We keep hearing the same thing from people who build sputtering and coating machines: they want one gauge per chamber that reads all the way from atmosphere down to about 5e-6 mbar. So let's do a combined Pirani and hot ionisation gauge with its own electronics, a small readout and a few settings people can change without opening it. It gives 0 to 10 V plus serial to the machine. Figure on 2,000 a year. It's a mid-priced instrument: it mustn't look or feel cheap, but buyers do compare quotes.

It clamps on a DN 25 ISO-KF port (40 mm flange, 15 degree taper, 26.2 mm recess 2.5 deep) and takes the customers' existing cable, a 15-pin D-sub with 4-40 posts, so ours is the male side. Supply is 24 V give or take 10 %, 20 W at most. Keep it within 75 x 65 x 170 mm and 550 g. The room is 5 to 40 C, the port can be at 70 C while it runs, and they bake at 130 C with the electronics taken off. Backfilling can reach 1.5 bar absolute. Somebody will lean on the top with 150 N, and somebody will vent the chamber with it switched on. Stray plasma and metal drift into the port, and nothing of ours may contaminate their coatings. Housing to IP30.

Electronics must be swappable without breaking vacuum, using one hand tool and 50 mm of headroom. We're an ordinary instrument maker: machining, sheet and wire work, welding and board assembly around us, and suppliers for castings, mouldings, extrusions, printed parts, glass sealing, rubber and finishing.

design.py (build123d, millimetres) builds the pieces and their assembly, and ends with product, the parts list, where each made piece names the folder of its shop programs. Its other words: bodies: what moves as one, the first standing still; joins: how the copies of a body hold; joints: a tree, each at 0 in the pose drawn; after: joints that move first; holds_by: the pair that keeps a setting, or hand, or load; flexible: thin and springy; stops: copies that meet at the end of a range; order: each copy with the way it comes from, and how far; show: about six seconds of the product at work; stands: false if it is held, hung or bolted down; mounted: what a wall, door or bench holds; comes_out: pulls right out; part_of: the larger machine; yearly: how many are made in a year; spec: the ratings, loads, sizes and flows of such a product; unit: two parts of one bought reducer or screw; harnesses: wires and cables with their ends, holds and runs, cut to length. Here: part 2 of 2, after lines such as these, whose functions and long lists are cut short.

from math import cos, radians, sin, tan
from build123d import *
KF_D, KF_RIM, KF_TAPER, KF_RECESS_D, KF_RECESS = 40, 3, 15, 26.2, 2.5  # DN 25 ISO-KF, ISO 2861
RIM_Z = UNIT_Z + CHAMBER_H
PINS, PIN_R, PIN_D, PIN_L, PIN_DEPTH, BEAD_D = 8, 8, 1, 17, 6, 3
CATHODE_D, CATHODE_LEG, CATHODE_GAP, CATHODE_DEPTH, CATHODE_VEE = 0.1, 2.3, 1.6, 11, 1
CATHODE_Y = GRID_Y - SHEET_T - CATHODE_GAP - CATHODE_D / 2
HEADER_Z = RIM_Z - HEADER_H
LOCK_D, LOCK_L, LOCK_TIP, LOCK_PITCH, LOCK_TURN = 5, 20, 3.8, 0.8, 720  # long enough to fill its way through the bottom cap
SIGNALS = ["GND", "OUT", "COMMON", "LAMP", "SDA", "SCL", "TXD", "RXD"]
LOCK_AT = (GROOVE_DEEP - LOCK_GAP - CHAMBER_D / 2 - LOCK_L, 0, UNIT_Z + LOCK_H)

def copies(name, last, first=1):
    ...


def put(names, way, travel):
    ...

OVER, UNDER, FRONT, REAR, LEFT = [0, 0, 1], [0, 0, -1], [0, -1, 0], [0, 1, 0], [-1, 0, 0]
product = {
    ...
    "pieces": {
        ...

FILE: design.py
        "Lock screw": {"bought": "ISO4766 M5x20", "material": "steel", "finish": "blackened steel",
                       "threads": [{"male": True, "d": LOCK_D, "pitch": LOCK_PITCH, "from": [0, 0, 0], "to": [0, 0, -LOCK_L]}]},
        "Sleeve screw": {"bought": "ISO7045 M2.5x8"},
        "Socket screw": {"bought": "ISO7045 M2.5x20"},
        "Wave washer": {"bought": "DIN137 M2.5"},
        "Cap screw": {"bought": "TAPPING 2.9x13"},
        "Board screw": {"bought": "TAPPING 2.2x8"},
        "Rail screw": {"bought": "TAPPING 2.2x6.5"},
    },
    "bodies": {
        "sensor": ["Flange-1"],
        "unit": ["Bottom cap-1", "Sleeve-1", "Guide pin-1", "Socket body-1", "Socket board-1", "Compensator-1", "Power board-1", "Control board-1",
                 "Front shell-1", "Rear shell-1", "Top cap-1", "Display board-1", "Plug shell-1", "Plug insert-1", "Plug pins-1", "Display-1",
                 "Emission LED-1", "Window-1", "Cover foil-1", "Thermal pad-1", "Sensor pad-1", "Chassis-1", *copies("Contact", PINS),
                 *copies("Sleeve screw", 6), *copies("Wave washer", 8), *copies("Cap screw", 8), *copies("Rail screw", 3),
                 *[c for name in ("Socket strip", "Socket screw", "Pin strip", "Post", "Board screw") for c in copies(name, 2)]],
        "lock": ["Lock screw-1"],
    },
    "joins": [
        ["Flange-1", "Chamber-1", "weld"], ["Header-1", "Chamber-1", "weld"],  # vacuum-tight, 1 deep, without filler; the flange from inside
        # Glaze joints, with no adhesive: the glass is fused to header and pin in the furnace
        *[[f"Glass bead-{k}", other, "glue"] for k in range(1, PINS + 1) for other in ("Header-1", f"Pin-{k}")],
        # spot welds
        ["Anode grid-1", "Pin-1", "weld"], ["Anode grid-1", "Pin-4", "weld"],
        ["Ion collector-1", "Pin-2", "weld"], ["Ion collector-1", "Pin-3", "weld"], ["Screen-1", "Header-1", "weld"],
        ["Interlayer-1", "Pin-5", "weld"], ["Interlayer-2", "Pin-8", "weld"],
        ["Cathode holder-1", "Interlayer-1", "weld"], ["Cathode holder-2", "Interlayer-2", "weld"],
        ["Cathode-1", "Cathode holder-1", "weld"], ["Cathode-1", "Cathode holder-2", "weld"],
        ["Pirani filament-1", "Pin-6", "weld"], ["Pirani filament-1", "Pirani tab-1", "weld"],
        # resistance brazed with silver-copper, a chill clamp sparing the glass
        ["Pirani support-1", "Pin-7", "solder"], ["Pirani tab-1", "Pirani support-1", "solder"],
        ["Baffle-1", "Flange-1", "snap"], ["Guide pin-1", "Sleeve-1", "press"], ["Plug insert-1", "Plug shell-1", "crimp"],
        *[[f"Pin strip-{k}", f"Socket strip-{k}", "press"] for k in (1, 2)],  # plugged: the socket's springs grip the pins
        *[[c, "Socket board-1", "solder"] for c in (*copies("Contact", PINS), *copies("Socket strip", 2), "Compensator-1")],
        ["Pin strip-1", "Power board-1", "solder"], ["Pin strip-2", "Control board-1", "solder"],
        *[[c, "Display board-1", "solder"] for c in ("Plug shell-1", "Plug pins-1", "Display-1", "Emission LED-1")],
        # self-adhesive
        ["Window-1", "Top cap-1", "glue"], ["Cover foil-1", "Top cap-1", "glue"], ["Thermal pad-1", "Power board-1", "glue"],
    ],
    "joints": [
        {"name": "pull", "type": "slide", "on": "sensor", "moves": "unit", "at": [0, 0, RIM_Z], "axis": OVER, "range": [0, 35],
         "comes_out": True, "after": {"lock": LOCK_TURN}, "holds_by": "hand"},  # only when unlocked: in use the lock screw clamps it at 0
        {"name": "lock", "type": "screw", "on": "unit", "moves": "lock", "at": LOCK_AT, "axis": LEFT, "pitch": LOCK_PITCH,
         "range": [0, 3600], "comes_out": True},
    ],
    "stops": [{"joint": "pull", "at": 0, "between": ["Sleeve-1", "Chamber-1"]}, {"joint": "lock", "at": 0, "between": ["Lock screw-1", "Chamber-1"]}],
    "order": [
        {"group": "support", "steps": [{"put": ["Pirani support-1"]}, put("Pirani tab-1", FRONT, 5)]},
        {"group": "feedthrough", "steps": [
            {"put": ["Header-1"]}, put(copies("Glass bead", PINS), OVER, 10), put(copies("Pin", PINS), OVER, 20),
            put("@support", FRONT, 15), put("Screen-1", UNDER, 22), put("Pirani filament-1", FRONT, 15),
            put(copies("Interlayer", 2), UNDER, 20), put(copies("Cathode holder", 2), UNDER, 20), put("Cathode-1", UNDER, 15),
            put("Anode grid-1", UNDER, 20), put("Ion collector-1", UNDER, 20)]},
        {"group": "sensor", "steps": [{"put": ["Flange-1"]}, put("Chamber-1", OVER, 10), put("@feedthrough", OVER, 30), put("Baffle-1", UNDER, 12)]},
        {"group": "electrometer", "steps": [{"put": ["Socket board-1"]}, put(copies("Socket strip", 2), OVER, 15), put("Compensator-1", UNDER, 15)]},
        {"group": "socket", "steps": [
            {"put": ["Socket body-1"]}, put("Sensor pad-1", OVER, 10), put("@electrometer", OVER, 15), put(copies("Contact", PINS), OVER, 20)]},
        {"group": "power", "steps": [{"put": ["Power board-1"]}, put("Pin strip-1", REAR, 10), put("Thermal pad-1", FRONT, 10)]},
        {"group": "front", "steps": [{"put": ["Front shell-1"]}, put("@power", REAR, 25), put(copies("Rail screw", 3), REAR, 25)]},
        {"group": "control", "steps": [{"put": ["Control board-1"]}, put("Pin strip-2", FRONT, 10)]},
        {"group": "display", "steps": [
            {"put": ["Display board-1"]}, put(["Plug shell-1", "Plug insert-1", "Plug pins-1"], OVER, 10), put(["Display-1", "Emission LED-1"], OVER, 20)]},
        {"group": "lid", "steps": [
            {"put": ["Top cap-1"]}, put("@display", UNDER, 20), put(copies("Post", 2), OVER, 15), put(copies("Board screw", 2), UNDER, 15),
            put("Window-1", OVER, 10)]},
        {"put": ["Sleeve-1"]}, put("Guide pin-1", REAR, 15), put("Chassis-1", OVER, 10),
        put(copies("Wave washer", 4), OVER, 10), put(copies("Sleeve screw", 4), OVER, 15), put("@socket", OVER, 15),
        put(copies("Wave washer", 8, 7), OVER, 15), put(copies("Socket screw", 2), OVER, 30),
        put("@front", OVER, 45), put("@control", OVER, 75), put("Rear shell-1", OVER, 105),
        put(copies("Cap screw", 4), UNDER, 35), put("Bottom cap-1", UNDER, 15),
        put(copies("Wave washer", 6, 5), UNDER, 10), put(copies("Sleeve screw", 6, 5), UNDER, 15),
        put("@lid", OVER, 25), put(copies("Cap screw", 8, 5), OVER, 25), put("Cover foil-1", OVER, 10),
        put("@sensor", UNDER, 40), put("Lock screw-1", LEFT, 25),
    ],
    "harnesses": [  # each hangs in a loop, long enough to plug in with the top cap held off
        {"name": "Supply", "after": "@front",
         "ends": {"power": {"board": "Power board-1", "ref": "J1"}, "lid": {"board": "Display board-1", "ref": "J2"}},
         "runs": [["power", 75, [17, 4, 120], [13, 6, 106], [8, 2, 118], "lid"]],
         "wires": [["EARTH", "power.1", "lid.1", "AWG26 green-yellow"], ["GND", "power.2", "lid.2", "AWG26 black", 0.8],
                   ["+24V", "power.3", "lid.3", "AWG26 red", 0.8]]},
        {"name": "Signals", "after": "@control",
         "ends": {"control": {"board": "Control board-1", "ref": "J1"}, "lid": {"board": "Display board-1", "ref": "J3"}},
         "runs": [{"via": ["control", 75, [-16, 0, 127], [-18, 2, 102], [-7, 2.5, 102], "lid"], "dressed": True}],
         "wires": [[net, f"control.{k}", f"lid.{k}", "AWG28 grey", 0.02] for k, net in enumerate(SIGNALS, 1)]},
    ],
    "show": [{"move": {"lock": LOCK_TURN}, "seconds": 0.8}, {"move": {"pull": 35}, "seconds": 1.2}, {"move": {"pull": 0}, "seconds": 1.2},
             {"move": {"lock": 0}, "seconds": 0.8}, {"light": True, "seconds": 2}],
    "stands": False,
    "mounted": ["Flange-1"],
    "part_of": "vacuum process chamber",
    "spec": {"mates": [["Flange-1", "KF25 flange", [0, 0, 0], UNDER]], "vacuum": ["Flange-1", "Chamber-1", "Header-1"], "mbar": 2e-6, "bar": 2,
             "bake_c": 80, "range_c": [0, 50], "volts": 24, "watts": 16, "ip": 30, "grams": 430, "size": [67.6, 57, 154.3],
             "loads": [{"in": "Chamber-1", "bar": 2}, {"on": "Top cap-1", "newtons": 150, "way": REAR}],  # bar absolute; a hand leans on it
             "hot": {"Cathode-1": 1300, "Pirani filament-1": 125},
             # The tube is a dead end: gas reaches the electrodes and leaves the way it came
             "flows": [{"of": "nitrogen", "bar": 1, "in": [0, 0, KF_RIM], "out": [0, CATHODE_Y - 1, HEADER_Z - CATHODE_DEPTH]}]},
}
